Kick-off: battery lifting cart with stepladder

A tool-rental firm wants a hand-pushed cart that raises boxes to high shelves in shops and stores, and brings its own stepladder. Its customers are untrained, overload things and knock them about. We plan 200 a year.

Needs:
- Lift 70 kg. The platform goes down to 170 mm or lower and up to at least 1,450 mm, full travel within 20 s loaded.
- Take 400 x 300 mm stacking boxes either way round.
- Run on 24 V, which the depots charge, drawing no more than 150 W in normal lifting. Sixty full lifts a charge, ten in a row.
- Pass a door 750 mm wide and 2,000 mm high, turn on the spot in a 1.2 m aisle, and move sideways along a shelf.
- Stand on a 5 degree slope in any direction, fully loaded and raised.
- Weigh no more than 50 kg, so that two people can load it into a van.
- Refuse 100 kg.
- Keep the load up if power fails or if any belt, chain, rope or gear in the drive breaks. One person must be able to lower it without power.
- If the platform comes down on something, the drive stops and adds no more than 50 N to the weight.
- Have a stop button within reach of the push handle.
- Carry a three-step ladder to EN 131, rated for 150 kg, which stays put on the move and comes off without tools.
- Let one depot fitter change the batteries in 15 minutes.

It works indoors and is wiped down, not hosed.

The factory cost should stay under 1,500 euros, and all tools and dies together under 8,000 euros. The maker is a sheet-metal and welding shop. Its deburring tumbler takes nothing longer than 300 mm; longer edges need machine time.

## Design

## What careless users do to it

The normal load is 70 kg in the middle of the platform. With about 7.4 kg of carriage, fork and platform, the lift carries 77.4 x 9.81 = 759 N, or about 790 N with friction. The worst case is a platform edge caught under a shelf while someone holds the up button. I let the drive stall at 940 N, which equals about 85 kg on the platform. That force at the front edge, 462 mm ahead of the mast, sizes the structure.

## Standing and turning

A cart without front legs would need a counterweight: 70 kg stands 246 mm ahead of the mast, and 50 kg in all can't balance that. So two legs run forward under the platform, with castor axes 444 mm apart and 787 mm front to rear. A fixed rear pair would steer more easily, but can't move sideways along a shelf. All four castors swivel, and the rear ones have brakes.

With the wheels turned inward, the support is about 190 mm wide on each side. The loaded centre of gravity is about 1.3 m up at full height, so it tips at atan(0.19/1.3), about 8 degrees.

## One mast stage, one hanging screw

A telescopic mast would be shorter, but needs a second set of guides. The door allows 2,000 mm, and one stage with 1,450 mm of travel ends at 1,782 mm.

A strap winch is cheap, but a broken strap drops the load unless a separate catch is added. A self-locking screw with 4 mm lead would have to turn at about 960 rpm to cover the required 1,280 mm in 20 s. A 16 mm screw of this length is estimated to whirl from 415 rpm. I therefore take a 16 x 20 ball screw, which turns at 250 rpm loaded and hangs in tension from the mast's head.

A gear motor under the screw doesn't fit: the base plate's underside is only 79 mm above the floor. The motor stands beside the screw and drives it by a toothed belt, 16 to 96 teeth. It needs 790 N x 0.020 m / (2 pi x 6 x 0.8) = 0.52 N m and gives 0.64 N m at 1,500 rpm. The platform rises at 83 mm/s.

## Holding the load above the belt

A ball screw runs back by itself, and a brake on the motor is useless once the belt breaks. The load therefore rests on a friction lining in the mast's head. A roller clutch lets the screw turn freely upward; downward, the motor drives against the lining. At 15 mm mean radius and a friction of 0.3, the lining holds 4.5 N mm for each newton of load. The screw can give back at most 20/(2 pi) = 3.2 N mm. The ratio is the same for any load. A 1 N m motor brake backs it up.

A hexagon socket in the screw's tip, under a plug, takes a key that winds the load down by 20 mm a turn.

## When the platform lands on something

A force sensor on the carriage would need a moving cable. Instead, the head housing only rests on its plate. If the platform is held up, the nut draws screw and head upward, about 4 kg, and a switch stops the motor after 1 mm. There are 8 mm before a hard stop.

## Carriage and fork

The nut lies 62 mm behind the mast's face and the roller axles are 188 mm apart. With 70 kg each of the four rollers carries about 600 N; stalled, 940 x 524 / 188 / 2 = 1,310 N. They are acetal, which spares the anodised tracks. Crossed tongues between nut and carriage let the nut shift, so only the rollers and their side pads guide.

The fork is a flat welded box with two 8 mm arms. Stalled, the arms' uprights, 29 mm deep, see 940 x 445 / (2 x 8 x 29² / 6) = 187 MPa if the plate between them gives no help. That leaves too little in S235, so the arms are S355.

## Frame and mast

The front legs are folded from 3 mm S355 steel, 36 mm deep at the knee and 16 mm at the tip, where the moment fades. The rear frame is 50 x 30 x 2 mm tube. Two cheeks clamp the mast's foot and hook under the cross member.

The mast is one 6063 extrusion, 74 x 110 mm, with roller tracks, T-slots, screw ports and cable duct. A welded steel mast would save the die, but each one would need straight tracks machined over 1.7 m.

## What the tooling money allows

Injection moulds for the covers would use up the allowance, so they are vacuum-formed from ABS sheet. The dies for mast and duct cover come out of the same money. Brackets and plates are laser-cut, and small round parts are turned from bar. Most cut steel pieces up to 300 mm are tumbled; longer ones, such as front legs and fork arms, have the edges that a hand meets chamfered on the mill. Platform and ladder tray are routed from 12 mm plywood.

## Ladder

A bought folding ladder stands upside down on the tray, its hinges in two pockets 8 mm deep. A sprung hook on the mast holds its lowest step. Lifting the hook by hand frees the ladder.

## Wiring

Two 12 V, 7 Ah lead batteries in series lie in a pan behind the mast. Leads of 2.5 mm² run to the control board, 1.5 mm² to the motor. Thin cables climb the mast's duct to the limit switches and to the console behind the mast, which holds the stop button. The carriage has no wiring: a magnet on it works the limit switches.

## Assembly and depot work

The screw, nut and carriage are built at the bench and slide into the mast from above. The mast is lowered into its socket, then pulleys, motor and belt follow, then board, pan, fork, handle, covers and ladder. For a battery change, four screws and two leads come off, and the pan drops to the floor and slides out rearward.

## Check against the brief

- Payload 70 kg: met by the drive, which needs 790 N and stalls at 940 N. A platform corner caught at stall would bring front legs of S235 close to yield, so they are S355, which yields at 355 / 235 = 1.5 times the load. Before release, mast, fork and frame must be load-tested with a corner held down at stall.
- Travel: met in height, 150 to 1,600 mm. It takes 17.4 s at 24 V, but 17.4 x 24/21 = 19.9 s at 21 V, plus ramps; if a timed run exceeds 20 s, the top limit must come down.
- Boxes: met, platform 428 x 431 mm.
- 24 V, 150 W: 5.2 A for the motor and 0.4 A for the brake, about 134 W, or 142 W with full batteries at 25.4 V, plus the board; to be measured. The depot charges through a socket on the console.
- Sixty lifts: about 0.043 Ah each, 2.6 Ah in all; to be tested.
- Ten in a row: about 6 minutes against the motor's 10-minute rating; the lining's heat is to be tested.
- Door: met, 673 mm with the rear castors turned outward, 1,782 mm high.
- Aisle: met, turning circle about 1.08 m. Sideways movement: met, all four castors swivel.
- Slope: 8 degrees estimated, about 6.5 with a narrow box at the platform's edge; to be tested.
- Mass: first estimate 40 kg, the pieces add up to about 45 kg; to be weighed.
- Refusing 100 kg: set so that 85 kg doesn't rise; to be tested on each unit.
- Holding without power or belt: to be tested with worn and dirty linings; by its ratio the lining holds down to a friction of about 0.21.
- Lowering by hand: possible, but a full descent takes 72.5 turns at head height, with about 8 N m on the key against the motor's brake. On an 80 mm hexagon key that is 100 N, so it needs a longer crank, which isn't in the model yet.
- Landing: about 40 N if the motor stops within 7 mm of the switch's point; to be tested. The weight of platform and load still bears on whatever is below.
- Stop button: met, 97 mm ahead of the push bar and about 100 mm above it.
- Ladder: rating met by the bought unit; hook to be tested on rough floors.
- Battery change in 15 minutes: to be tested.
- Wiping down: frame painted, motor and board covered; a seal for the plywood must still be specified.
- Knocks: not shown; to be impact-tested.
- Cost and tooling: not costed, so 1,500 and 8,000 euros stay open until parts and dies are quoted. The brushed motor without encoder, formed covers and laser-cut steel serve them.

The user stops the platform by eye. The rollers are the wearing part, and changing them means drawing carriage and screw out of the mast's top. I accept that for a closed mast.

design.py (build123d, millimetres) builds the pieces and their assembly, and ends with product, the parts list, where each made piece names the folder of its shop programs. Its other words: bodies: what moves as one, the first standing still; joins: how the copies of a body hold; joints: a tree, each at 0 in the pose drawn; stops: copies that meet at the end of a range; couples: gears, screws, belts and cables; followers: pushed along until they touch; rolls: how it runs on the floor; springs: their two ends; cables: drawn only; order: each copy with the way it comes from, and how far; show: about six seconds of the product at work; along: threaded on before the wire is fixed; bends: pressed aside as the other moves; carries: the load of its use; yearly: how many are made in a year; spec: the ratings, loads, sizes and flows of such a product; drives: what moves each axis; tools: tool points with their payload; unit: two parts of one bought reducer or screw; tolerances: datums, sizes and fits that matter, by piece. Part 1 of 4:

FILE: design.py
"""A hand-pushed 24 V lifter for 70 kg that carries a folding stepladder.

x runs across, y rearward from the mast's front face, z up from the floor.
"""

import functools
import math

from build123d import *


# ---- Stock
STEEL, HIGH_STEEL, ALLOY, SECTION_ALLOY, ACETAL = "mild steel S235", "structural steel S355", "aluminium 6061-T6", "aluminium 6063-T6", "acetal (POM)"
CARBON_STEEL = "steel C45"
THIN, SHEET, PLATE, THICK = 1.5, 3, 5, 8  # steel sheet and plate
PLY = 12
EDGE_BREAK = 0.3  # of the steel's cut edges that a hand meets: tumbled up to 300 long, chamfered on the mill above that; not drawn
CLEAR = {3: 3.4, 4: 4.5, 5: 5.5, 6: 6.6, 8: 9, 10: 11}  # clearance holes, ISO 273
PITCH = {3: 0.5, 4: 0.7, 5: 0.8, 6: 1, 8: 1.25, 10: 1.5, 12: 1.75}
SUNK_HEAD = 2.24  # of the thread, ISO 10642
CLINCH_HOLE = 6.4  # for M5 self-clinching nuts
RIVET_NUT_HOLE, RIVET_NUT_SINK, RIVET_NUT_L = 7, 8, 9.3  # for M5 blind rivet nuts with a reduced head
WELD_NUT_PILOT = 7.9  # M6, DIN 929
PLUG_GRIP, SOFT_GRIP = 0.04, 0.2  # of a plug's ribs or a pad's pin, a side

# ---- Chassis
TRACK = 444
LEG_W, TUBE_H, TUBE_WALL, TUBE_R = 50, 30, 2, 4
LEG_X = TRACK / 2
INSIDE = LEG_X - LEG_W / 2  # the legs' inner faces
KNEE_Y, LEG_TOP, DECK_Z, SLOPE = -4, 94, 185, 34
FRONT_Y, REAR_Y, TAIL_Y = -475, 312, 350  # castor axes and the legs' rear ends
FRONT_LEG_L = KNEE_Y - PLATE - FRONT_Y
ROOT_DEPTH, TIP_DEPTH = 36, 16
SEAT_D = LEG_W - 4 * SHEET
BUSH_D, BUSH_CHAMFER = 22, 2  # the chamfers take the welds, which are dressed flush
CROSS_Y = 141  # the cross member's front face
PLATE_TOP, PLATE_DEPTH, PLATE_EAR, PLATE_SIDE = 84, 116, 24, 191  # base plate
SOCKET_SCREWS_Z = (108, 185)
SOCKET_FRONT, SOCKET_TOP, SOCKET_REAR = 78, 203, 176  # the batteries' link passes behind the cheeks
CABLE_SLOT_Y, CABLE_SLOT_Z, CABLE_SLOT_W, CABLE_SLOT_H = 124, 155, 18, 26

# ---- Castors: wheel, tread, height, trail, head, stem, and the swivel angles as they stand
FRONT_CASTOR = dict(d=65, w=22, h=80, trail=24, head=38, stem=10, axle=6, brake=False)
REAR_CASTOR = dict(d=125, w=32, h=155, trail=40, head=50, stem=12, axle=8, brake=True)
STEM_L, CUP_H, FORK_T, KING_PIN = 25, 5, 2.5, 12
SWIVELS = (-95, 65, 215, 100)  # front left, front right, rear left, rear right

# ---- Covers and pan
COVER_WALL, COVER_R = 2.1, 14  # formed from 3 mm sheet
COVER_X0, COVER_X1, COVER_TOP_X = 38, 196.5, 98
COVER_FOOT, COVER_BROW, COVER_CROWN, COVER_HEEL_Y = (2, 84.5), (10, 290), (62, 279), 139  # side view: y, z
COVER_SCREWS = ((58, 14), (58, 54), (140, 14))  # x, and how far up the back
PANEL_HALF, PANEL_TOP_HALF, PANEL_L, PANEL_T = 155, 100, 62, 4
PAN_Z, PAN_LIP_Y, PAN_LEAN, PAN_REAR_TOP = 42.5, 1, 12, 180
PAN_HALF = COVER_X1
PAN_GAP, WELD_ROOM = 5, 10  # under the leg risers, and at the corners where the frame's beads lie
PAN_POSTS = (172, 50)
PAN_SCREW_X = 120
BATTERY = (151, 65, 94)  # 12 V 7 Ah sealed lead block
BATTERY_X, BATTERY_Y = 119.5, 158.5  # in the pan's rear corners
FOAM_PAD, FOAM_FITTED, FOAM_AT = (20, 14, 3), 2, (150, 128)  # two press each battery down and into its corner
FUSE_HOLDER, FUSE_EAR_Z, FUSE_EAR_T = (36, 12, 24), 120, 3
TERMINAL_X, TERMINAL_Y = 62, 23
STRAP_W, STRAP_FOOT, STRAP_SLOT = 25, 26, (26, 2.5)

# ---- Mast
MAST_W, MAST_D, MAST_TOP, MAST_R = 74, 110, 1770, 4
MAST_L = MAST_TOP - PLATE_TOP
MAST_WALL, MAST_FRONT, SLOT_W, SLOT_FLANK, GROOVE_Y = 3, 4, 12, 5, 20
TSLOT_Y, TSLOT_W, TSLOT_LIP, TSLOT_DEPTH, TSLOT_ROOM = 97, 8.2, 4.5, 12.2, 15  # 8 mm T-slot for M8 slot nuts
DUCT_W, DUCT_FLOOR, DUCT_RIB, DUCT_LIP = 14, 90, 96, 4  # cable duct in the back
RIB_X, RIB_T = 17, 3.5  # the rollers' rear tracks
PORTS = [(side * x, y) for x, y in ((28.5, 44), (15.75, 101)) for side in (-1, 1)]  # M6 screw ports
PORT_TAP = 18
LIP_W, LIP_T, LIP_END = 4.8, 2.5, 20  # pile strips on the slot's flanks, and how far short of the mast's ends they stop
DUCT_COVER_Z, DUCT_OUTLET = 215, (1082, 1168)  # the cables leave between two covers, into the console
DUCT_GRIP = 0.2  # of the covers' legs on the duct's lips, a side

# ---- Lift drive
LOWEST, HIGHEST, PLATFORM_Z = 150, 1600, 1354  # the platform's top face
OVERRUN = 4  # from each limit to its buffer
SCREW_Y, SCREW_D, SCREW_LEAD = 62, 16, 20  # the long lead keeps it under 350 rpm; it would whirl from 415
SCREW_FOOT, SCREW_HEAD = 92, 1708  # the screw's shoulders
DRIVE_END_L, TIP_D, TIP_L, TIP_KEY = 43, 10, 16, 5  # the tip has M10 x 1 and a hexagon socket
LIFT_OFF = 8  # how far screw and head can rise when the platform is lowered on something
NUT_D, NUT_L, NUT_FLANGE, NUT_FLANGE_T, NUT_FLAT, NUT_PCD = 28, 57, 48, 10, 40, 38  # ball nut 16 x 20
SAFETY_FLANGE_T, SAFETY_L = 8, 22
HEAD_BEARING, FOOT_BEARING = (12, 32, 15.9, 17.2), (10, 26, 8, 15.1)  # 3201 and 6000: bore, outside, width, inner ring
THRUST_BEARING, LOAD_WASHER = (12, 32, 10, 18.3), (10.5, 20, 2)  # angular contact 7201, sealed, and ISO 7089 M10
CLUTCH_D, CLUTCH_L, CLUTCH_GRIP = 18, 16, 0.015  # drawn cup roller clutch HF1216, and the middle of its seat's N6 band
LINING_BORE, LINING_D, LINING_T, LINING_PILOT = 22, 38, 3, 1
HUB_D, HUB_H, HUB_RIM, HUB_SPIGOT_D, HUB_SPIGOT_L, HUB_RELIEF_D, HUB_RELIEF = 38, 20, 18, 15.5, 7, 27, 1
HEAD_BODY_D, HEAD_WELL_D, HEAD_FLANGE_D, HEAD_FLANGE_T, HEAD_THROAT_D, HEAD_RELIEF_D, HEAD_VENT_D = 46, 40, 72, 5, 17, 26, 5
HEAD_WEB_Z, HEAD_WEB_T = -46, 4.5  # the face on which the lining rubs, from the head plate's top
HEAD_PIN_X, HEAD_PIN_D, HEAD_PIN_L = 30, 5, 20
PLUNGER_Y, PLUNGER_D, PLUNGER_PITCH, PLUNGER_L, PLUNGER_TRAVEL = 96, 5, 0.5, 24, 1.5  # the lift-off switch
FOOT_BODY_D, FOOT_SPIGOT_D, FOOT_SPIGOT_L, FOOT_PCD, FOOT_THROAT_D, FOOT_TAP = 48, 30, 4, 40, 22, 9
BUFFER_D, BUFFER_BORE, BUFFER_L = 40, 20, 20
MOTOR_D, MOTOR_L, MOTOR_PCD, MOTOR_BOSS, MOTOR_SHAFT, MOTOR_Y = 68, 105, 50, 25, 8, 48
MOTOR_NM, MOTOR_RPM, MOTOR_SLIDE = 0.64, 1500, 6
BRAKE_D, BRAKE_L, BRAKE_PCD, BRAKE_DISC = 56, 29, 48, 5
BELT_PITCH, BELT_W, BELT_TEETH, SCREW_TEETH, MOTOR_TEETH = 3, 15, 130, 96, 16  # HTD 3M
BELT_LAND, BELT_BACK = 0.38, 0.8
PULLEY_TOP, PULLEY_HUB_L, PULLEY_FLANGE_T = 74.5, 7.5, 1.2
SCREW_FACE, SCREW_HUB, MOTOR_FACE, MOTOR_HUB, MOTOR_SET_SCREWS = 20, 25, 16.3, 19, (0, 90)
BOARD_W, BOARD_D, BOARD_T, BOARD_X, BOARD_Y, BOARD_POST, BOARD_INSET = 104, 88, 1.6, -112, 53, 10, 5
BOARD_PLUGS = {"battery": (-30, 36), "motor": (-44, -15), "brake": (-9, -36), "charger": (16, 37), "stop": (32, 37), "hand control": (45, 22), "top limit": (45, 7), "bottom limit": (45, -8), "lift-off": (45, -22)}

# ---- Carriage and fork; heights count from the platform's top face
ROLLER_BEARING = (10, 22, 6, 13.8)  # 6900, two in each roller: bore, outside, width, inner ring
ROLLER_D, ROLLER_W, ROLLER_CROWN, ROLLER_LIP, ROLLER_LIP_BORE = 32, 14.5, 400, 2, 19.5
ROLLER_X, ROLLER_PLAY, ROLLER_FLOAT = 17.5, 0.6, 0.3  # the axle's shoulder, and the play between the tracks and along the axle
AXLES = ((MAST_FRONT + ROLLER_D / 2 + ROLLER_PLAY, -42), (MAST_FRONT + ROLLER_D / 2, 146))  # y, z
AXLE_D, PAD_D, PAD_T, PAD_BOSS_D, PAD_PIN, PAD_PIN_L = 16, 22, 1.8, 13, 6, 8
BLADE_REAR, BLADE_RECESS, BLADE_END, KEEPER_GAP, KEEPER_H = 35, 30, 14, 0.5, 6
CARRIAGE_GAP, CARRIAGE_W, CARRIAGE_LOW, CARRIAGE_HIGH = 5, 72, -12, 132
FORK_BOLTS = [(x, z) for x in (-22, 22) for z in (14, 114)]
NUT_SEAT, NUT_FLOAT = 10, 2  # the top of the ball nut's flange, and how far the nut can shift each way
ROCKER_D, ROCKER_T, TONGUE_W, TONGUE_H, GROOVE_W, GROOVE_DEPTH = 44, 8, 4, 4, 4.2, 3
CARRIER_H, CARRIER_LUG_X, CARRIER_LUG_Y, CARRIER_FLAT, CARRIER_R = 54, 15, 11, 22.5, 7.5
CARRIER_BOLT_Y, CARRIER_BOLTS_Z = 21, (8, 27, 46)
MAGNET_D, MAGNET_T = 10, 3
FORK_X, FORK_DEPTH, FORK_TIP_DEPTH, FORK_TIP_Y, FORK_REAR_Y, FORK_FRONT_Y, FORK_ROOT_R = 41, 22, 4, -395, -2, -31, 12
FORK_DECK_W, FORK_DECK_WAIST, FORK_DECK_REAR, FORK_DECK_FRONT = 170, 110, -44, -405
SOLE_FRONT, SOLE_HOLE_D, SOLE_HOLES, SOLE_HOLE_PITCH = -385, 36, 4, 75
PLATFORM_SCREWS = [(x, y) for x in (-72, 72) for y in (-95, -380)]

# ---- Platform, tray and the carton that it lifts
PLATFORM_W, PLATFORM_REAR, PLATFORM_FRONT, PLATFORM_R = 428, -31, -462, 10
NOTCH_W, NOTCH_DEPTH, NOTCH_R = 116, 14, 7  # in the platform's rear edge, for the fork's root
TRAY_W, TRAY_FRONT, TRAY_REAR, TRAY_R = 512, 208, 378, 45
TRAY_SCREWS_Y = (240, 280)
POCKET_W, POCKET_L, POCKET_R = 16, 36, 3.5  # for the ladder's hinges
CARTON, CARTON_AT, TAPE_W, TAPE_DOWN = (422, 345, 326), (2, -206), 50, 60

# ---- Handle and console
BAR_D, BAR_WALL, BAR_L, BAR_Y, BAR_Z = 25, 2, 452, 237, 1113
HANDLE_SCREWS_Z = (947, 1052)
HANDLE_FRONT, HANDLE_NECK, HANDLE_LOW = 80, 142, 930
CONSOLE_REAR, CONSOLE_LOW, CONSOLE_H = 170, 1075, 100
CONSOLE_DEPTH = CONSOLE_REAR - MAST_D - 1
CONSOLE_SCREW_Y, CONSOLE_SCREWS_Z = 132, (1092, 1158)
STOP_HOLE, SWITCH_HOLE, SOCKET_HOLE = 22.3, 20, 16.2  # 22 mm stop button, round rocker, GX16
CONSOLE_KNOB_X, CONSOLE_KNOB_Z, CONSOLE_MID_Y = 16, 1104, 140
HOOK_Y, HOOK_Z, HOOK_T, HOOK_W = TSLOT_Y, 890, 12, 22
HOOK_HUB_R, HOOK_HEEL_R, HOOK_LOW, HOOK_TOP = 20, 57, -28, 76
HOOK_BITE, HOOK_PLAY, HOOK_TIP_W, HOOK_RAMP, HOOK_RAMP_L = 8, 0.8, 5, 45, 42  # the finger and its lead-in
HOOK_DOWN, HOOK_OPEN = -1, 20
HOOK_BUSH_D, HOOK_BUSH_BORE, HOOK_FLANGE_D, HOOK_FLANGE_T, HOOK_END_PLAY, HOOK_WASHER = 14, 8.5, 28, 5, 0.8, (8.4, 24, 2)  # ISO 7093 M8
SPRING_ARM, SPRING_ANGLE, SPRING_POST = 66, 112, (126, 1000)  # the spring's posts on hook and cheek
SPRING_WIRE, SPRING_D, SPRING_COILS, SPRING_FREE, POST_D = 1.4, 12, 30, 62, 6

# ---- Stepladder, bought. A section's frame: x across, -y outward, z from the top tread toward the feet
LADDER_Y, LADDER_Z, HINGE_Z, EAR_R = 259, 207, 2, 20
SPLAY, LEAN, FOLD = 3, 15, 3.2  # of the rails, of a section in use, and past parallel when folded
RAIL_X, RAIL_INNER, RAIL_D, RAIL_W, RAIL_WALL, RAIL_L = 189, -27, 46, 22, 1.5, 872
RAIL_OUTER, RAIL_MIDDLE = RAIL_INNER - RAIL_D, RAIL_INNER - RAIL_D / 2
STEP_FIRST, STEP_PITCH, STEP_H, STEP_NOSE, STEP_R, STEP_WALL = 2, 326, 38, -105, 22, 1.2
RIVET_HEAD, RIVET_X, RIVETS_OUTER, RIVETS_INNER = 9.5, -12, (25, 43), (13, 31)  # heights above each tread's inner edge
CAP_L, CAP_WALL, CAP_BACK = 20, 2, RAIL_OUTER - 2.2
FOOT_DEEP, FOOT_WALL, FOOT_SOLE = 14, 1.5, 3
LEAF_T, LEAF_R, LEAF_L, LEAF_CRANK, LEAF_RIVETS, HINGE_PIN_D = 2.5, 17, 62, 3.2, ((-61, 26), (-39, 18), (-50, 48)), 8  # steel hinge leaves
EAR_T = 3  # of the caps over them
STAY_Z, STAY_W, STAY_T, STAY_BOSS, STUD_D = 330, 18, 2, 5, 6  # spreader stays
CATCH_Z = 760  # the catch that keeps it folded


def sin(degrees):
    return math.sin(math.radians(degrees))


def cos(degrees):
    return math.cos(math.radians(degrees))


def tan(degrees):
    return math.tan(math.radians(degrees))


def ring_of(pcd, angles, centre=(0, 0)):
    return [(centre[0] + pcd / 2 * cos(a), centre[1] + pcd / 2 * sin(a)) for a in angles]


def place(point, z_dir=(0, 0, 1), x_dir=None):
    return Plane(origin=point, x_dir=x_dir, z_dir=z_dir).location


def outline(*corners):
    """A flat face through corners (u, v) or (u, v, radius)."""
    with BuildSketch() as sketch:
        Polygon(*[corner[:2] for corner in corners], align=None)
        for u, v, *radius in corners:
            if radius:
                fillet(sketch.vertices().sort_by_distance((u, v, 0))[0], radius[0])
    return sketch.sketch


def mirrored(half):
    """The corners of a symmetric outline, from those on its +u side."""
    return [*half, *[(-u, *rest) for u, *rest in reversed(half)]]


def bent_strip(path, t, radius):
    """The edge view of sheet t thick that lies to the left of a path, with that inside radius at its bends."""
    points = [Vector(*p) for p in path]
    ways = [(b - a).normalized() for a, b in zip(points, points[1:])]
    near, far = [], []
    for point, before, after in zip(points, [ways[0], *ways], [*ways, ways[-1]]):
        turn = before.cross(after).Z
        shifted = point + Vector(-before.Y - after.Y, before.X + after.X) * t / (1 + before.dot(after))
        radii = ((), ()) if abs(turn) < 1e-9 else ((radius + t,), (radius,)) if turn > 0 else ((radius,), (radius + t,))
        near.append((point.X, point.Y, *radii[0]))
        far.append((shifted.X, shifted.Y, *radii[1]))
    return outline(*near, *reversed(far))


def turned(*corners):
    """A round part about z, from its half section (radius, z)."""
    with BuildPart() as part:
        with BuildSketch(Plane.XZ):
            add(outline(*corners))
        revolve(axis=Axis.Z)
    return part.part


UP, DOWN = (Align.CENTER, Align.CENTER, Align.MIN), (Align.CENTER, Align.CENTER, Align.MAX)
SIDES = (-1, 1)

# ---- Sizes that follow from those above
HALF = MAST_W / 2
PLATE_LOW = PLATE_TOP - PLATE
HEAD_TOP = MAST_TOP + PLATE
CROSS_REAR = CROSS_Y + LEG_W
CROSS_Z = DECK_Z - TUBE_H / 2
RISER_START = (KNEE_Y, LEG_TOP - TUBE_H / 2 / cos(SLOPE))
RISER_L = (CROSS_Z - RISER_START[1]) / sin(SLOPE)
RISER_END_Y = KNEE_Y + RISER_L * cos(SLOPE)
SEAT_H = LEG_TOP - SHEET - FRONT_CASTOR["h"]
PAN_FLOOR = PAN_Z + THIN
PAN_LIP_TOP = PLATE_LOW - 1
PAN_FRONT = PAN_LIP_Y + (PAN_LIP_TOP - PAN_Z) * tan(PAN_LEAN)
PAN_REAR = CROSS_REAR + THIN
STRAP_FRONT = BATTERY_Y - BATTERY[1] / 2 - THIN
STRAP_TOP = PAN_FLOOR + BATTERY[2] + FOAM_FITTED + THIN
STRAP_SCREW_Y = STRAP_FRONT - STRAP_FOOT + 9
COVER_HEEL = (COVER_HEEL_Y, COVER_FOOT[1] + (COVER_HEEL_Y - COVER_FOOT[0]) * tan(SLOPE))
BACK_WAY = Vector(0, COVER_CROWN[0] - COVER_HEEL[0], COVER_CROWN[1] - COVER_HEEL[1]).normalized()
COVER_BACK = Plane((0, *COVER_HEEL), x_dir=(-1, 0, 0), z_dir=(0, BACK_WAY.Z, -BACK_WAY.Y))  # its y runs up the back
COVER_AT = Pos(0, *COVER_FOOT) * Rot(SLOPE, 0, 0)
PANEL_AT = COVER_BACK.offset(-COVER_WALL - PANEL_T)
RATIO = SCREW_TEETH / MOTOR_TEETH
ROCKER_Z = NUT_SEAT + THICK - GROOVE_DEPTH
ROCKER_H = ROCKER_T + 2 * TONGUE_H
CARRIER_Z = ROCKER_Z + ROCKER_H - GROOVE_DEPTH
FLOAT_D = NUT_D + 2 * NUT_FLOAT  # the bore of rocker ring and carrier
NUT_Z = PLATFORM_Z + NUT_SEAT
FOOT_HOUSING_H = LOWEST + NUT_SEAT - NUT_FLANGE_T - SAFETY_L - OVERRUN - BUFFER_L - PLATE_TOP
HEAD_HOUSING_L = HEAD_TOP - (HIGHEST + CARRIER_Z + CARRIER_H + OVERRUN + BUFFER_L)
HEAD_VENT_Z = HEAD_WEB_Z + LINING_T
HUB_Z = HEAD_TOP + HEAD_WEB_Z + LINING_T
CLUTCH_Z = HUB_H - HUB_RELIEF - 0.5 - CLUTCH_L  # in the hub
THRUST_Z = HUB_Z + HUB_H
TIP_Z = THRUST_Z + THRUST_BEARING[2]  # where the screw's journal ends
NUT_HOLES = ring_of(NUT_PCD, (45, 135, 225, 315))
HEAD_PINS = [(side * HEAD_PIN_X, 0) for side in SIDES]
FOOT_HOLES = ring_of(FOOT_PCD, (30, 150, 270))
MOTOR_HOLES = ring_of(MOTOR_PCD, (60, 150, 240, 330))  # a key passes the belt's runs
BRAKE_HOLES = ring_of(BRAKE_PCD, (30, 150, 270))
BOARD_HOLES = [(i * (BOARD_W / 2 - BOARD_INSET), j * (BOARD_D / 2 - BOARD_INSET)) for i in SIDES for j in SIDES]
BOARD_Z = PLATE_TOP + BOARD_POST
CARRIAGE_Y = -CARRIAGE_GAP - THICK  # the carriage plate's front face
ROLLER_SEAT = 2 * ROLLER_BEARING[2]
AXLE_HALF = ROLLER_X + ROLLER_SEAT + ROLLER_FLOAT
FORK_TOP = -PLY - SHEET
FORK_LOW, FORK_PLATE_Y = FORK_TOP - FORK_DEPTH, CARRIAGE_Y - THICK  # under the fork's root, and the fork plate's front face
FORK_TAPER = math.degrees(math.atan2(FORK_DEPTH - FORK_TIP_DEPTH, FORK_PLATE_Y - FORK_TIP_Y))
SOLE_L = (FORK_PLATE_Y - SOLE_FRONT) / cos(FORK_TAPER)
STEPS_Z = [STEP_FIRST + k * STEP_PITCH for k in range(3)]
RIGHT_RAIL = Pos(RAIL_X, 0, 0) * Rot(0, SPLAY, 0)
LEFT_RAIL = Pos(-RAIL_X, 0, 0) * Rot(0, -SPLAY, 0)
FRONT_SECTION = Pos(0, LADDER_Y, LADDER_Z)
REAR_SECTION = FRONT_SECTION * Pos(0, 0, HINGE_Z) * Rot(FOLD, 0, 0) * Rot(0, 0, 180) * Pos(0, 0, -HINGE_Z)
LADDER_AXIS_Z = LADDER_Z + HINGE_Z
EAR_X = RAIL_X + (LEAF_CRANK + LEAF_T) / 2  # the middle of a hinge
POCKET_DEPTH = DECK_Z + PLY - (LADDER_AXIS_Z - EAR_R)
STAY_L = 2 * (-RAIL_MIDDLE * cos(LEAN) + (STAY_Z * cos(SPLAY) - HINGE_Z) * sin(LEAN))  # between the studs of the open ladder
CATCH_STUD = ((FRONT_SECTION * RIGHT_RAIL * Pos(0, RAIL_MIDDLE, CATCH_Z)).inverse() * REAR_SECTION * LEFT_RAIL * Pos(0, RAIL_MIDDLE, CATCH_Z)).position  # the rear stud, from the front one
SPRING_EYE = (POST_D + SPRING_WIRE) / 2  # from its ends to the posts' axes
HOOK_BUSH_L = HOOK_FLANGE_T + HOOK_T + HOOK_END_PLAY
HOOK_POST = (SPRING_ARM * cos(SPRING_ANGLE), SPRING_ARM * sin(SPRING_ANGLE))


def pitch_radius(teeth):
    return teeth * BELT_PITCH / (2 * math.pi)


def belt_span():
    """The distance between the pulleys at which the belt is taut, and the angle of its runs."""
    large, small, span = pitch_radius(SCREW_TEETH), pitch_radius(MOTOR_TEETH), 100
    for _ in range(20):
        a = math.asin((large - small) / span)
        span += (BELT_TEETH * BELT_PITCH - 2 * span * math.cos(a) - large * (math.pi + 2 * a) - small * (math.pi - 2 * a)) / 2
    return span, a


BELT_SPAN, BELT_ANGLE = belt_span()
MOTOR_X = math.sqrt(BELT_SPAN**2 - (SCREW_Y - MOTOR_Y) ** 2)
BELT_HEADING = math.degrees(math.atan2(MOTOR_Y - SCREW_Y, MOTOR_X))
BELT_Z = PULLEY_TOP - PULLEY_HUB_L - PULLEY_FLANGE_T - MOTOR_FACE / 2


# ======== Chassis
def make_front_leg():
    """A folded channel that tapers to its round nose. Origin: the middle of the top face at the knee."""
    with BuildPart() as leg:
        with BuildSketch(Plane.XZ):
            add(bent_strip([(LEG_W / 2, -ROOT_DEPTH), (LEG_W / 2, 0), (-LEG_W / 2, 0), (-LEG_W / 2, -ROOT_DEPTH)], SHEET, SHEET))
        extrude(amount=FRONT_LEG_L)
        with BuildSketch(Plane.YZ):
            add(outline((0, -ROOT_DEPTH), (-FRONT_LEG_L, -TIP_DEPTH), (-FRONT_LEG_L, -ROOT_DEPTH)))
        extrude(amount=LEG_W, both=True, mode=Mode.SUBTRACT)
        with Locations((0, -FRONT_LEG_L, 0)):
            Cylinder(SEAT_D / 2, SHEET, align=DOWN)
            Hole(CLEAR[10] / 2)
    return leg.part


def make_knee_plate():
    """Closes the riser's mouth and leads the front leg's load into all four of its walls"""
    with BuildPart() as plate:
        with BuildSketch():
            RectangleRounded(LEG_W, ROOT_DEPTH, TUBE_R - 1, align=(Align.CENTER, Align.MAX))
        extrude(amount=PLATE)
    return plate.part


def make_castor_seat():
    with BuildPart() as seat:
        Cylinder(SEAT_D / 2, SEAT_H, align=UP)
        Hole(CLEAR[10] / 2)
        chamfer(seat.edges().filter_by(GeomType.CIRCLE).sort_by(SortBy.RADIUS)[-2:].sort_by(Axis.Z)[0], 0.5)
    return seat.part


def frame_tube(length, start=0, end=0):
    """Tube 50 x 30 along y, its ends mitred by these angles."""
    with BuildPart() as tube:
        with BuildSketch(Plane.XZ.offset(TUBE_H)):
            RectangleRounded(LEG_W, TUBE_H, TUBE_R)
            RectangleRounded(LEG_W - 2 * TUBE_WALL, TUBE_H - 2 * TUBE_WALL, TUBE_R - TUBE_WALL, mode=Mode.SUBTRACT)
        extrude(amount=-length - 2 * TUBE_H)
        split(bisect_by=Plane((0, 0, 0), z_dir=(0, cos(start), -sin(start))))
        split(bisect_by=Plane((0, length, 0), z_dir=(0, -cos(end), sin(end))))
    return tube.part


def make_leg_riser():
    return frame_tube(RISER_L, SLOPE, SLOPE / 2)


def make_rear_leg():
    with BuildPart() as leg:
        add(frame_tube(TAIL_Y - RISER_END_Y, -SLOPE / 2))
        with Locations((0, REAR_Y - RISER_END_Y, 0)):
            Hole(BUSH_D / 2)
        with Locations(*[(0, y - RISER_END_Y, TUBE_H / 2) for y in TRAY_SCREWS_Y]):
            CounterSinkHole(RIVET_NUT_HOLE / 2, RIVET_NUT_SINK / 2, 2 * TUBE_WALL, 90)
    return leg.part


def make_castor_bush():
    with BuildPart() as bush:
        Cylinder(BUSH_D / 2 - 0.1, TUBE_H, align=UP)
        chamfer(bush.edges().filter_by(GeomType.CIRCLE), BUSH_CHAMFER)
        Hole(REAR_CASTOR["stem"] / 2)
    return bush.part


def make_cross_member():
    with BuildPart() as member:
        add(frame_tube(2 * INSIDE))
        with Locations(*[place((-LEG_W / 2, INSIDE + side * PAN_SCREW_X, 0), (-1, 0, 0)) for side in SIDES]):
            CounterSinkHole(RIVET_NUT_HOLE / 2, RIVET_NUT_SINK / 2, 2 * TUBE_WALL, 90)
    return member.part


def base_plate_blank():
    with BuildSketch() as blank:
        add(outline(*mirrored([(INSIDE, 0), (INSIDE, PLATE_EAR - 2), (PLATE_SIDE, PLATE_EAR - 2), (PLATE_SIDE, PLATE_DEPTH, 5)])))
        with Locations((0, SCREW_Y)):
            Circle(FOOT_SPIGOT_D / 2 + 0.15, mode=Mode.SUBTRACT)
        with Locations(*PORTS):
            Circle(CLEAR[6] / 2, mode=Mode.SUBTRACT)
        with Locations((MOTOR_X - MOTOR_SLIDE / 4, MOTOR_Y)):  # the motor slides to tighten the belt
            SlotCenterToCenter(MOTOR_SLIDE, MOTOR_BOSS + 0.6, mode=Mode.SUBTRACT)
            with Locations(*MOTOR_HOLES):
                SlotCenterToCenter(MOTOR_SLIDE, CLEAR[5], mode=Mode.SUBTRACT)
    return blank.sketch


def make_base_plate():
    with BuildPart() as plate:
        extrude(base_plate_blank(), PLATE)
        with Locations(*[(x, SCREW_Y + y, 0) for x, y in FOOT_HOLES]):
            Hole(CLEAR[4] / 2)
        with Locations(*[(BOARD_X + x, BOARD_Y + y, 0) for x, y in BOARD_HOLES]):
            Hole(3 / 2)
        with Locations(*[(side * PAN_POSTS[0], PAN_POSTS[1], 0) for side in SIDES]):
            Hole(5 / 2)
    return plate.part


def under_panel(y):
    """The height of the rear panel's underside."""
    return PANEL_AT.origin.Z + (y - PANEL_AT.origin.Y) * BACK_WAY.Z / BACK_WAY.Y


def make_socket_cheek():
    """Clamps one side of the mast and hooks under the cross member. Its x and y are the lifter's y and z."""
    shoulder_y = PANEL_AT.origin.Y + (SOCKET_TOP - PANEL_AT.origin.Z) * BACK_WAY.Y / BACK_WAY.Z
    tube_low = DECK_Z - TUBE_H
    with BuildPart() as cheek:
        with BuildSketch():
            add(outline((SOCKET_FRONT, PLATE_TOP), (PLATE_DEPTH, PLATE_TOP), (SOCKET_REAR, tube_low - 24, 5), (SOCKET_REAR, tube_low), (CROSS_Y, tube_low),
                        (CROSS_Y, under_panel(CROSS_Y)), (shoulder_y, SOCKET_TOP), (SOCKET_FRONT, SOCKET_TOP, 10)))
            with Locations(*[(TSLOT_Y, z) for z in SOCKET_SCREWS_Z]):
                Circle(CLEAR[8] / 2, mode=Mode.SUBTRACT)
            with Locations((CABLE_SLOT_Y, CABLE_SLOT_Z)):
                SlotOverall(CABLE_SLOT_H, CABLE_SLOT_W, rotation=90, mode=Mode.SUBTRACT)
        extrude(amount=PLATE)
    return cheek.part


def rear_panel_blank():
    start = (CROSS_Y - COVER_BACK.offset(-COVER_WALL).origin.Y) / BACK_WAY.Y  # its lower edge meets the cross member
    notch = (MAST_D + 1 - PANEL_AT.origin.Y) / BACK_WAY.Y
    return outline(*mirrored([(PANEL_HALF, start), (PANEL_HALF, 24, 5), (PANEL_TOP_HALF, PANEL_L, 5), (HALF + 0.5, PANEL_L), (HALF + 0.5, notch)]))


def make_rear_panel():
    """Closes the gap behind the mast and carries both covers."""
    with BuildPart() as panel:
        extrude(rear_panel_blank(), PANEL_T)
        with Locations(*[(side * x, up, 0) for x, up in COVER_SCREWS for side in SIDES]):
            Hole(4 / 2)
    return panel.part


def pan_side_corners():
    """The pan's side wall above its bend, as y and z. It stays below the leg's riser, so the frame's width and welds leave it free."""
    low, top = PAN_Z + 2 * THIN, DECK_Z - TUBE_H - PAN_GAP
    under_riser = RISER_START[1] - (TUBE_H / 2 + PAN_GAP) / cos(SLOPE)  # at the knee
    return [(PAN_FRONT + 2 * THIN, low), (CROSS_REAR - THIN, low), (CROSS_REAR - THIN, top), (KNEE_Y + (top - under_riser) / tan(SLOPE), top), (PAN_FRONT, under_riser + (PAN_FRONT - KNEE_Y) * tan(SLOPE))]


def pan_rear_corner():
    """What is cut from each top corner of the rear wall, as x and z."""
    half = PAN_HALF - 2 * THIN
    return [(half, DECK_Z - TUBE_H - WELD_ROOM), (half - WELD_ROOM, DECK_Z - TUBE_H), (half - WELD_ROOM, PAN_REAR_TOP), (half, PAN_REAR_TOP)]


def make_pan():
    """Guards the belt and carries the batteries. With four screws out and two leads off, it drops to the floor and slides out rearward."""
    flat_half, side_front = PAN_HALF - 2 * THIN, PAN_FRONT + 2 * THIN
    with BuildPart() as pan:
        with BuildSketch(Plane.YZ):
            add(bent_strip([(PAN_LIP_Y, PAN_LIP_TOP), (PAN_FRONT, PAN_Z), (PAN_REAR, PAN_Z), (PAN_REAR, PAN_REAR_TOP)], THIN, THIN))
        extrude(amount=flat_half, both=True)
        with BuildSketch(Plane.XZ.offset(-side_front)):
            add(bent_strip([(-PAN_HALF, PAN_Z + 3 * THIN), (-PAN_HALF, PAN_Z), (PAN_HALF, PAN_Z), (PAN_HALF, PAN_Z + 3 * THIN)], THIN, THIN))
        extrude(amount=side_front - CROSS_REAR + THIN)
        with BuildSketch(Plane.YZ.offset(-PAN_HALF), Plane.YZ.offset(PAN_HALF - THIN)):
            add(outline(*pan_side_corners()))
        extrude(amount=THIN)
        with Locations(*[(side * x, y, PAN_FLOOR) for x, y in (PAN_POSTS, (BATTERY_X, STRAP_SCREW_Y)) for side in SIDES]):
            Hole(CLEAR[6] / 2, THIN)
        with BuildSketch(Plane.XZ.offset(-PAN_REAR)):
            with Locations(*[(side * PAN_SCREW_X, CROSS_Z) for side in SIDES], (0, FUSE_EAR_Z)):
                Circle(CLEAR[6] / 2)
            with Locations(*[(side * BATTERY_X, STRAP_TOP - STRAP_SLOT[1] / 2) for side in SIDES]):  # for the battery straps' tongues
                Rectangle(*STRAP_SLOT)
            for side in SIDES:
                add(outline(*[(side * x, z) for x, z in pan_rear_corner()[::side]]))
        extrude(amount=THIN, mode=Mode.SUBTRACT)
        with BuildSketch(Plane((0, PAN_LIP_Y, PAN_LIP_TOP), x_dir=(1, 0, 0), z_dir=(0, -cos(PAN_LEAN), -sin(PAN_LEAN)))):
            with Locations(*[(side * flat_half, 0) for side in SIDES]):
                RegularPolygon(WELD_ROOM, 4)
        extrude(amount=-THIN, mode=Mode.SUBTRACT)
    return pan.part


def make_battery_strap():
    with BuildPart() as strap:
        with BuildSketch(Plane.YZ):
            add(bent_strip([(PAN_REAR + 2, STRAP_TOP), (STRAP_FRONT, STRAP_TOP), (STRAP_FRONT, PAN_FLOOR + THIN), (STRAP_FRONT - STRAP_FOOT, PAN_FLOOR + THIN)], THIN, THIN))
        extrude(amount=STRAP_W / 2, both=True)
        with Locations((0, STRAP_SCREW_Y, PAN_FLOOR + THIN)):
            Hole(CLINCH_HOLE / 2, THIN)
    return strap.part


def cover_form(inset, start_x, skirt=0):
    """The right cover as a solid, set in by inset. It stands on its rim, which follows the slope of the legs."""
    local = [(COVER_AT.inverse() * Pos(0, *p)).position for p in (COVER_FOOT, COVER_HEEL, COVER_CROWN, COVER_BROW)]
    shoulder = Plane((COVER_X1, 0, 0), z_dir=(local[3].Z, 0, COVER_X1 - COVER_TOP_X))
    below = [low + (low - high) * 0.2 for low, high in ((local[0], local[3]), (local[1], local[2]))]
    with BuildPart() as form:
        with BuildSketch(Plane.YZ.offset(start_x)):
            add(outline(*[(p.Y, p.Z) for p in (*below, *local[2:])]))
            if inset:
                offset(amount=-inset, kind=Kind.INTERSECTION)
        extrude(amount=2 * COVER_X1)
        split(bisect_by=shoulder.offset(-inset), keep=Keep.BOTTOM)
        fillet([edge for edge in form.edges() if edge.center().Z > 0 and edge.center().X > start_x + 1], COVER_R - inset)
        split(bisect_by=Plane.XY.offset(-skirt))
    return form.part


def cover_holes():
    """The screw holes of the right cover, in its own frame."""
    return [COVER_AT.inverse() * COVER_BACK.location * Pos(-x, up) for x, up in COVER_SCREWS]


@functools.cache
def make_right_cover():
    with BuildPart() as cover:
        add(cover_form(0, COVER_X0))
        add(cover_form(COVER_WALL, COVER_X0 - 1), mode=Mode.SUBTRACT)
        with Locations(*cover_holes()):
            Hole(CLEAR[5] / 2, 2 * COVER_WALL)
    return cover.part


def make_left_cover():
    return mirror(make_right_cover(), Plane.YZ)


def make_ladder_tray():
    with BuildPart() as tray:
        with BuildSketch():
            with Locations((0, (TRAY_FRONT + TRAY_REAR) / 2)):
                RectangleRounded(TRAY_W, TRAY_REAR - TRAY_FRONT, TRAY_R)
        extrude(amount=-PLY)
        with Locations(*[(side * LEG_X, y, 0) for y in TRAY_SCREWS_Y for side in SIDES]):
            CounterSinkHole(CLEAR[5] / 2, SUNK_HEAD * 5 / 2, counter_sink_angle=90)
        with BuildSketch():
            with Locations(*[(side * EAR_X, LADDER_Y) for side in SIDES]):
                RectangleRounded(POCKET_W, POCKET_L, POCKET_R)
        extrude(amount=-POCKET_DEPTH, mode=Mode.SUBTRACT)
    return tray.part


# ======== Mast
@functools.cache
def mast_section():
    """One extrusion: roller tracks behind the front slot, the screw's chamber, two T-slots, four screw ports and a cable duct."""
    inner, edge, duct = HALF - MAST_WALL, SLOT_W / 2, DUCT_W / 2
    lip, floor, track = HALF - TSLOT_LIP, HALF - TSLOT_DEPTH, MAST_FRONT + ROLLER_D + ROLLER_PLAY
    low, high, (port_x, port_y), (_, rear_port_y) = TSLOT_Y - TSLOT_ROOM / 2, TSLOT_Y + TSLOT_ROOM / 2, PORTS[1], PORTS[3]
    outside = [(edge, 0), (HALF, 0, MAST_R), (HALF, GROOVE_Y - 2), (HALF - 1, GROOVE_Y - 1), (HALF - 1, GROOVE_Y + 1), (HALF, GROOVE_Y + 2),
               (HALF, TSLOT_Y - TSLOT_W / 2, 0.8), (lip, TSLOT_Y - TSLOT_W / 2), (lip, low), (floor, low, 2), (floor, high, 2), (lip, high), (lip, TSLOT_Y + TSLOT_W / 2), (HALF, TSLOT_Y + TSLOT_W / 2, 0.8),
               (HALF, MAST_D, MAST_R), (duct - 1, MAST_D), (duct - 1, MAST_D - DUCT_LIP), (duct, MAST_D - DUCT_LIP), (duct, DUCT_RIB + 1.5), (duct - 2.5, DUCT_RIB + 1.5), (duct - 2.5, DUCT_RIB), (duct, DUCT_RIB), (duct, DUCT_FLOOR), (0, DUCT_FLOOR)]
    inside = [(0, DUCT_FLOOR - MAST_WALL), (duct + MAST_WALL, DUCT_FLOOR - MAST_WALL, 3), (duct + MAST_WALL, rear_port_y - 4, 1), (floor - MAST_WALL, rear_port_y - 4, 1), (floor - MAST_WALL, low - MAST_WALL, 4), (inner + 0.5, low - MAST_WALL, 2),
              (inner + 0.5, port_y + 5, 1.5), (port_x - 5, port_y + 5, 3), (port_x - 5, track + RIB_T, 1.5), (RIB_X, track + RIB_T, 1), (RIB_X, track, 1), (inner, track, 1.5), (inner, MAST_FRONT, 1.5),
              (edge + 5, MAST_FRONT, 1), (edge + 3, SLOT_FLANK, 1), (edge, SLOT_FLANK)]
    with BuildSketch() as section:
        add(outline(*outside, *inside))
        with Locations(PORTS[1], PORTS[3]):
            Circle(5 / 2, mode=Mode.SUBTRACT)
        with Locations((port_x, port_y + 3), (PORTS[3][0], rear_port_y - 3)):  # the ports are open
            Rectangle(2.5, 6, mode=Mode.SUBTRACT)
        mirror(about=Plane.YZ)
    return section.sketch


def make_mast():
    with BuildPart() as mast:
        extrude(mast_section(), MAST_L)
        with Locations(*[(x, y, z) for x, y in PORTS for z in (0, MAST_L)]):
            Cylinder(6 / 2, 2 * PORT_TAP, mode=Mode.SUBTRACT)
    return mast.part


def make_slot_lip():
    """Its adhesive back lies on x = 0."""
    with BuildPart() as lip:
        Box(LIP_T, LIP_W, MAST_L - 2 * LIP_END, align=(Align.MAX, Align.CENTER, Align.MIN))
    return lip.part


def duct_cover_section():
    """Lies on the mast's back, y = 0; two barbed legs catch behind the duct's lips, and spring against them so that it can't slide down. Drawn unsprung."""
    x, barb, grip = DUCT_W / 2 - 1.05, -DUCT_LIP - 0.1, DUCT_W / 2 - 1 + DUCT_GRIP
    return outline(*mirrored([(x + 2, 0.8), (x + 2, 0), (x, 0), (grip, barb), (x + 0.65, barb), (x - 0.2, barb - 2.5), (x - 1, barb - 2.5), (x - 1, -0.4)]))


def duct_cover(length):
    with BuildPart() as cover:
        extrude(duct_cover_section(), length)
    return cover.part


def make_lower_duct_cover():
    return duct_cover(DUCT_OUTLET[0] - DUCT_COVER_Z)


def make_upper_duct_cover():
    return duct_cover(MAST_TOP - DUCT_OUTLET[1])


def make_head_plate():
    with BuildPart() as plate:
        with BuildSketch():
            with Locations((0, MAST_D / 2)):
                RectangleRounded(MAST_W, MAST_D, MAST_R)
            with Locations((0, SCREW_Y)):
                Circle(HEAD_BODY_D / 2 + 0.25, mode=Mode.SUBTRACT)
                with Locations(*HEAD_PINS):
                    Circle(CLEAR[HEAD_PIN_D] / 2, mode=Mode.SUBTRACT)
        extrude(amount=PLATE)
        with Locations(*[(x, y, PLATE) for x, y in PORTS]):
            CounterSinkHole(CLEAR[6] / 2, SUNK_HEAD * 6 / 2, counter_sink_angle=90)
        with Locations((0, PLUNGER_Y, PLATE)):
            Hole(PLUNGER_D / 2)
    return plate.part


# The head holds the load at the screw. The screw hangs on a sealed angular contact bearing, this in the cup of the brake hub, and the hub on its lining in the housing.
# Lifting, a roller clutch lets the screw turn in the hub; lowering, it takes the hub along, and the motor drives against the lining.
# At 15 mm mean radius and a friction of 0.3 the lining holds at least 1.4 times what the load drives back, whatever its weight, and without belt or motor.
# Up to a friction of 0.4, lowering takes less of the motor than lifting. Grease stays in the cup or leaves by the spigot, below the lining.
# The housing only rests on the head plate, where two pins keep it from turning. A platform that is lowered on something gives up its weight
# and then draws screw and head upward, with 40 N; after 1 mm the flange lets the lift-off switch open.
def head_housing_skin():
    """The outside as (radius, z), from the lower end up; z = 0 lies on the head plate."""
    body, flange = HEAD_BODY_D / 2, HEAD_FLANGE_D / 2
    return [(body - 1, -HEAD_HOUSING_L), (body, 1 - HEAD_HOUSING_L), (body, 0), (flange, 0), (flange, HEAD_FLANGE_T - 0.5), (flange - 0.5, HEAD_FLANGE_T)]


def head_housing_well():
    """The bore from the top down to the friction face."""
    r = HEAD_WELL_D / 2
    return [(r + 0.5, HEAD_FLANGE_T), (r, HEAD_FLANGE_T - 0.5), (r, HEAD_WEB_Z), (HEAD_THROAT_D / 2, HEAD_WEB_Z)]


def head_housing_seat():
    """The bore from below: the seat in which the radial bearing floats (32 H7), its shoulder, and the throat."""
    r, shoulder = HEAD_BEARING[1] / 2, HEAD_WEB_Z - HEAD_WEB_T
    return [(r + 0.5, -HEAD_HOUSING_L), (r, 0.5 - HEAD_HOUSING_L), (r, shoulder), (HEAD_RELIEF_D / 2, shoulder), (HEAD_RELIEF_D / 2, shoulder + 1), (HEAD_THROAT_D / 2, shoulder + 1)]


def make_head_housing():
    with BuildPart() as housing:
        add(turned(*head_housing_skin(), *head_housing_well(), *reversed(head_housing_seat())))
        with Locations(*[(x, y, HEAD_FLANGE_T) for x, y in HEAD_PINS]):
            Hole(HEAD_PIN_D / 2, HEAD_FLANGE_T)
        with Locations(place((0, 0, HEAD_VENT_Z), (1, 0, 0))):  # lets the lining's dust and heat out of the well
            Hole(HEAD_VENT_D / 2)
    return housing.part


def brake_hub_skin():
    """The outside from the spigot up; z = 0 lies on the lining, which a pilot centres and past which the spigot leads any grease."""
    spigot, pilot, body = HUB_SPIGOT_D / 2, LINING_BORE / 2 - 0.1, HUB_D / 2
    return [(spigot - 0.5, -HUB_SPIGOT_L), (spigot, 0.5 - HUB_SPIGOT_L), (spigot, -LINING_PILOT), (pilot, -LINING_PILOT), (pilot, 0), (body, 0), (body, HUB_H + HUB_RIM)]


def brake_hub_bore():
    """The bore from the top down: a rim that stands above the bearing, the seat on which the load holds it (32 H7), a relief, the clutch's seat (18 N6), and the bore that runs on the journal."""
    cup, relief, seat, journal = THRUST_BEARING[1] / 2, HUB_RELIEF_D / 2, (CLUTCH_D - CLUTCH_GRIP) / 2, HEAD_BEARING[0] / 2 + 0.05
    mouth, sunk = HUB_H + THRUST_BEARING[2], HUB_H - HUB_RELIEF
    return [(cup + 0.5, HUB_H + HUB_RIM), (cup + 0.5, mouth + 1), (cup, mouth), (cup, HUB_H), (relief, HUB_H), (relief, sunk),
            (seat + 0.4, sunk), (seat, sunk - 0.4), (seat, CLUTCH_Z), (journal, CLUTCH_Z), (journal, -HUB_SPIGOT_L)]


def make_brake_hub():
    return turned(*brake_hub_skin(), *brake_hub_bore())


def foot_housing_skin():
    """The outside from the spigot up; z = 0 lies on the base plate."""
    spigot, body = FOOT_SPIGOT_D / 2, FOOT_BODY_D / 2
    return [(spigot - 0.5, -FOOT_SPIGOT_L), (spigot, 0.5 - FOOT_SPIGOT_L), (spigot, 0), (body, 0), (body, FOOT_HOUSING_H - 2), (body - 2, FOOT_HOUSING_H)]


def foot_housing_bore():
    """The bore from below: the seat in which the bearing floats (26 H7), the shoulder that ends the screw's rise, and the throat."""
    seat, shoulder = FOOT_BEARING[1] / 2, SCREW_FOOT + LIFT_OFF - PLATE_TOP
    return [(seat + 0.5, -FOOT_SPIGOT_L), (seat, 0.5 - FOOT_SPIGOT_L), (seat, shoulder), (FOOT_THROAT_D / 2, shoulder), (FOOT_THROAT_D / 2, FOOT_HOUSING_H)]


def make_foot_housing():
    with BuildPart() as housing:
        add(turned(*foot_housing_skin(), *reversed(foot_housing_bore())))
        with Locations(*[place((x, y, 0), (0, 0, -1)) for x, y in FOOT_HOLES]):
            Hole(4 / 2, FOOT_TAP)
    return housing.part


def make_buffer():
    with BuildPart() as buffer:
        Cylinder(BUFFER_D / 2, BUFFER_L, align=UP)
        Hole(BUFFER_BORE / 2)
    return buffer.part


# ======== Carriage, fork and platform
def make_carriage_blade():
    """Reaches out through the mast's slot; a finger under the safety nut keeps the nut with it. Its x is the lifter's y; its y counts from the platform's top."""
    low, high, inner = AXLES[0][1] - BLADE_END, AXLES[1][1] + BLADE_END, MAST_FRONT + 2
    tip, keeper = SCREW_Y - NUT_D / 2 - NUT_FLOAT, NUT_SEAT - NUT_FLANGE_T - SAFETY_FLANGE_T - KEEPER_GAP
    with BuildPart() as blade:
        with BuildSketch():
            add(outline((inner, low, 8), (BLADE_REAR, low, 8), (BLADE_REAR, keeper - KEEPER_H - (tip - BLADE_REAR), 5), (tip, keeper - KEEPER_H, 2), (tip, keeper, 0.5), (BLADE_REAR, keeper, 3),
                        (BLADE_REAR, CARRIER_Z - 12, 5), (BLADE_RECESS, CARRIER_Z - 4, 5), (BLADE_RECESS, CARRIER_Z + CARRIER_H + 4, 5), (BLADE_REAR, CARRIER_Z + CARRIER_H + 12, 5),
                        (BLADE_REAR, high, 8), (inner, high, 8), (inner, CARRIAGE_HIGH + 7, 5), (-CARRIAGE_GAP, CARRIAGE_HIGH - 4), (-CARRIAGE_GAP, CARRIAGE_LOW + 4), (inner, CARRIAGE_LOW - 7, 5)))
            with Locations(*AXLES):
                Circle(AXLE_D / 2 + 0.1, mode=Mode.SUBTRACT)
            with Locations(*[(CARRIER_BOLT_Y, CARRIER_Z + z) for z in CARRIER_BOLTS_Z]):
                Circle(CLEAR[8] / 2, mode=Mode.SUBTRACT)
        extrude(amount=THICK)
    return blade.part


def bolt_plate(width, low, hole):
    """The two plates that bolt fork and carriage together; y counts from the platform's top."""
    with BuildPart() as plate:
        with BuildSketch():
            with Locations((0, (low + CARRIAGE_HIGH) / 2)):
                RectangleRounded(width, CARRIAGE_HIGH - low, 3)
            with Locations(*FORK_BOLTS):
                Circle(hole / 2, mode=Mode.SUBTRACT)
        extrude(amount=THICK)
    return plate.part


def make_carriage_plate():
    return bolt_plate(CARRIAGE_W, CARRIAGE_LOW, 8)


def make_fork_plate():
    return bolt_plate(2 * FORK_X, FORK_LOW, CLEAR[8])

def axle_end():
    """One end of a roller axle as (radius, z), from the tip inward."""
    journal, shoulder = ROLLER_BEARING[0] / 2 - 0.01, ROLLER_BEARING[3] / 2 - 0.2
    return [(journal - 0.5, AXLE_HALF), (journal, AXLE_HALF - 0.5), (journal, ROLLER_X), (shoulder, ROLLER_X), (AXLE_D / 2, ROLLER_X + shoulder - AXLE_D / 2)]


def make_roller_axle():
    with BuildPart() as axle:
        add(turned((0, 0), (0, AXLE_HALF), *axle_end(), (AXLE_D / 2, 0)))
        with Locations((0, 0, AXLE_HALF)):
            Hole(PAD_PIN / 2, PAD_PIN_L + 1)
        mirror(about=Plane.XY)
    return axle.part


def roller_bore():
    """From the inner face outward: the bearings' seat, and the lip on which they stop; z = 0 lies on the axle's shoulder."""
    seat, face = ROLLER_BEARING[1] / 2 - PLUG_GRIP, ROLLER_SEAT + ROLLER_LIP - ROLLER_W
    return [(seat + 0.4, face), (seat, face + 0.4), (seat, ROLLER_SEAT), (ROLLER_LIP_BORE / 2, ROLLER_SEAT), (ROLLER_LIP_BORE / 2, ROLLER_SEAT + ROLLER_LIP)]


def roller_tread():
    """The two edges of the crowned tread."""
    edge = ROLLER_D / 2 - ROLLER_CROWN + math.sqrt(ROLLER_CROWN**2 - (ROLLER_W / 2) ** 2)
    return [(edge, z) for _, z in (roller_bore()[0], roller_bore()[-1])]


def make_roller():
    """A tyre that spares the anodised tracks: 75 MPa under the rated load. The crown keeps its edges clear where the mast's lip gives."""
    bore, tread_edges = roller_bore(), roller_tread()
    with BuildPart() as roller:
        with BuildSketch(Plane.XZ):
            with BuildLine():
                Polyline(tread_edges[0], *bore, tread_edges[1])
                RadiusArc(tread_edges[1], tread_edges[0], ROLLER_CROWN)
            make_face()
        revolve(axis=Axis.Z)
    return roller.part


def side_pad_skin():
    """The pin, a boss that reaches through the roller's lip and keeps its bearings on, and the face that slides on the mast."""
    pin, boss, top = PAD_PIN / 2 + PLUG_GRIP, PAD_BOSS_D / 2, ROLLER_LIP + PAD_T
    return [(pin - 0.5, -PAD_PIN_L), (pin, 0.5 - PAD_PIN_L), (pin, 0), (boss, 0), (boss, ROLLER_LIP), (PAD_D / 2, ROLLER_LIP), (PAD_D / 2, top - 0.5), (PAD_D / 2 - 0.5, top)]


def make_side_pad():
    return turned((0, -PAD_PIN_L), *side_pad_skin(), (0, ROLLER_LIP + PAD_T))


# The carriage rests on the ball nut through a ring with crossed tongues. They pass the nut's torque, but slide and rock in their greased grooves,
# so the mast alone guides the carriage: the nut can shift 2 mm and lean 2 degrees each way.
def nut_flange_outline():
    with BuildSketch() as plan:
        Circle(NUT_FLANGE / 2)
        Rectangle(NUT_FLANGE, NUT_FLAT, mode=Mode.INTERSECT)
    return plan.sketch


def make_nut_collar():
    """Lies on the ball nut's flange (four M5); its groove runs across."""
    with BuildPart() as collar:
        extrude(nut_flange_outline(), THICK)
        Hole(NUT_D / 2 + 0.15)
        with Locations(*NUT_HOLES):
            Hole(5 / 2)
        with Locations((0, 0, THICK)):
            Box(NUT_FLANGE, GROOVE_W, GROOVE_DEPTH, align=DOWN, mode=Mode.SUBTRACT)
    return collar.part


def make_rocker_ring():
    with BuildPart() as ring:
        with BuildSketch(Plane.XY.offset(TONGUE_H)):
            Circle(ROCKER_D / 2)
        extrude(amount=ROCKER_T)
        for z, turn in ((0, 0), (TONGUE_H + ROCKER_T, 90)):
            with BuildSketch(Plane.XY.offset(z)):
                Circle(ROCKER_D / 2)
                Rectangle(2 * ROCKER_D, TONGUE_W, rotation=turn, mode=Mode.INTERSECT)
            extrude(amount=TONGUE_H)
        Hole(FLOAT_D / 2)
    return ring.part


def nut_carrier_outline():
    with BuildSketch() as plan:
        Circle(NUT_FLANGE / 2)
        with Locations((THICK / 2, CARRIER_LUG_Y - SCREW_Y)):
            Rectangle(CARRIER_LUG_X - THICK / 2, SCREW_Y - CARRIER_LUG_Y, align=Align.MIN)
        fillet(plan.vertices().sort_by(Axis.Y)[2:4], CARRIER_R)
        with Locations((0, CARRIER_FLAT)):
            Rectangle(NUT_FLANGE, NUT_FLANGE, align=(Align.CENTER, Align.MIN), mode=Mode.SUBTRACT)
    return plan.sketch


def make_nut_carrier():
    """Bolts to the blade's side; its groove runs fore and aft."""
    with BuildPart() as carrier:
        extrude(nut_carrier_outline(), CARRIER_H)
        Hole(FLOAT_D / 2)
        chamfer(carrier.edges().filter_by(GeomType.CIRCLE).filter_by(lambda edge: abs(edge.radius - FLOAT_D / 2) < 0.01).sort_by(Axis.Z)[0], 0.5)
        Box(GROOVE_W, 2 * SCREW_Y, GROOVE_DEPTH, align=UP, mode=Mode.SUBTRACT)
        with Locations(*[place((CARRIER_LUG_X, CARRIER_BOLT_Y - SCREW_Y, z), (1, 0, 0)) for z in CARRIER_BOLTS_Z]):
            Hole(8 / 2)
        with Locations(place((0, CARRIER_FLAT, CARRIER_H / 2), (0, 1, 0))):
            Hole(MAGNET_D / 2 + 0.05, MAGNET_T)
    return carrier.part


# Two arms, the deck over them and the sole between them make a closed box, which is welded to the fork plate all round.
def make_fork_arm():
    """An L that tapers out of sight under the platform; the deck butts on a step at its root, where the weld is dressed flush. Its x is the lifter's y."""
    with BuildPart() as arm:
        with BuildSketch():
            add(outline((FORK_REAR_Y, FORK_LOW, 8), (FORK_REAR_Y, CARRIAGE_LOW + 30, 20), (CARRIAGE_Y + 2, CARRIAGE_HIGH, 3), (FORK_PLATE_Y - 4, CARRIAGE_HIGH, 3), (FORK_FRONT_Y, CARRIAGE_LOW + 30, 20), (FORK_FRONT_Y, -PLY, FORK_ROOT_R),
                        (FORK_DECK_REAR, -PLY), (FORK_DECK_REAR, FORK_TOP), (FORK_TIP_Y, FORK_TOP), (FORK_TIP_Y, FORK_TOP - FORK_TIP_DEPTH), (FORK_PLATE_Y, FORK_LOW)))
        extrude(amount=THICK)
    return arm.part


def make_fork_sole():
    """Lies flush with the arms' lower edges; its holes let the box drain before coating. Origin: the middle of its rear edge"""
    with BuildPart() as sole:
        with BuildSketch():
            with Locations((0, -SOLE_L / 2)):
                Rectangle(2 * FORK_X, SOLE_L)
                with GridLocations(0, SOLE_HOLE_PITCH, 1, SOLE_HOLES):
                    Circle(SOLE_HOLE_D / 2, mode=Mode.SUBTRACT)
        extrude(amount=SHEET)
    return sole.part


def fork_deck_blank():
    """Four ears for the platform's screws, and a tongue that runs on between the arms to the fork plate."""
    half, waist = FORK_DECK_W / 2, FORK_DECK_WAIST / 2
    return outline(*mirrored([(FORK_X, FORK_PLATE_Y), (FORK_X, FORK_DECK_REAR), (FORK_X + THICK, FORK_DECK_REAR), (half, FORK_DECK_REAR - 36, 15), (half, FORK_DECK_REAR - 70, 15), (waist, FORK_DECK_REAR - 110, 25),
                              (waist, FORK_DECK_FRONT + 85, 25), (half, FORK_DECK_FRONT + 45, 15), (half, FORK_DECK_FRONT, 10)]))


def make_fork_deck():
    with BuildPart() as deck:
        extrude(fork_deck_blank(), SHEET)
        with Locations(*PLATFORM_SCREWS):
            Hole(WELD_NUT_PILOT / 2 + 0.1)
    return deck.part


def make_platform():
    with BuildPart() as platform:
        with BuildSketch():
            with Locations((0, (PLATFORM_REAR + PLATFORM_FRONT) / 2)):
                RectangleRounded(PLATFORM_W, PLATFORM_REAR - PLATFORM_FRONT, PLATFORM_R)
            with Locations((0, PLATFORM_REAR)):
                RectangleRounded(NOTCH_W, 2 * NOTCH_DEPTH, NOTCH_R, mode=Mode.SUBTRACT)
        extrude(amount=-PLY)
        with Locations(*PLATFORM_SCREWS):
            CounterSinkHole(CLEAR[6] / 2, SUNK_HEAD * 6 / 2, counter_sink_angle=90)
    return platform.part


def make_carton():
    with BuildPart() as carton:
        Box(*CARTON, align=UP)
        fillet(carton.edges(), 4)
        with BuildSketch(Plane.XZ):  # the tape over its seam
            with Locations((0, CARTON[2] + 0.3)):
                RectangleRounded(CARTON[0] + 0.6, TAPE_DOWN, 4.3, align=(Align.CENTER, Align.MAX))
        extrude(amount=TAPE_W / 2, both=True)
        with Locations((0, 0, 4)):
            Box(*[size - 8 for size in CARTON], align=UP, mode=Mode.SUBTRACT)
    return carton.part


# ======== Handle
def make_handle_cheek():
    """A gusset from the mast's T-slot to the push bar; it also carries the console and the hook's spring. Its x and y are the lifter's y and z."""
    top, reach = CONSOLE_LOW + CONSOLE_H, BAR_Y + BAR_D / 2 + 10
    with BuildPart() as cheek:
        with BuildSketch():
            add(outline((HANDLE_FRONT, HANDLE_LOW, 8), (HANDLE_NECK, HANDLE_LOW, 8), (HANDLE_NECK, 1030, 12), (185, 1040, 20), (reach, BAR_Z - 28, 10), (reach, BAR_Z - 2, 1.5), (CONSOLE_REAR, BAR_Z - 2, 4),
                        (CONSOLE_REAR, top, 3), (MAST_D, top, 3), (MAST_D, HANDLE_SCREWS_Z[1] + 40, 10), (HANDLE_FRONT, HANDLE_SCREWS_Z[1] + 16, 8)))
            with Locations((BAR_Y, BAR_Z)):
                Circle(BAR_D / 2, mode=Mode.SUBTRACT)
            with Locations(*[(TSLOT_Y, z) for z in HANDLE_SCREWS_Z]):
                Circle(CLEAR[8] / 2, mode=Mode.SUBTRACT)
            with Locations(SPRING_POST):
                Circle(5.2 / 2, mode=Mode.SUBTRACT)
            with Locations(*[(CONSOLE_SCREW_Y, z) for z in CONSOLE_SCREWS_Z]):
                Circle(CLEAR[6] / 2, mode=Mode.SUBTRACT)
        extrude(amount=SHEET)
    return cheek.part


def make_push_bar():
    with BuildPart() as bar:
        Cylinder(BAR_D / 2, BAR_L)
        Hole(BAR_D / 2 - BAR_WALL)
    return bar.part
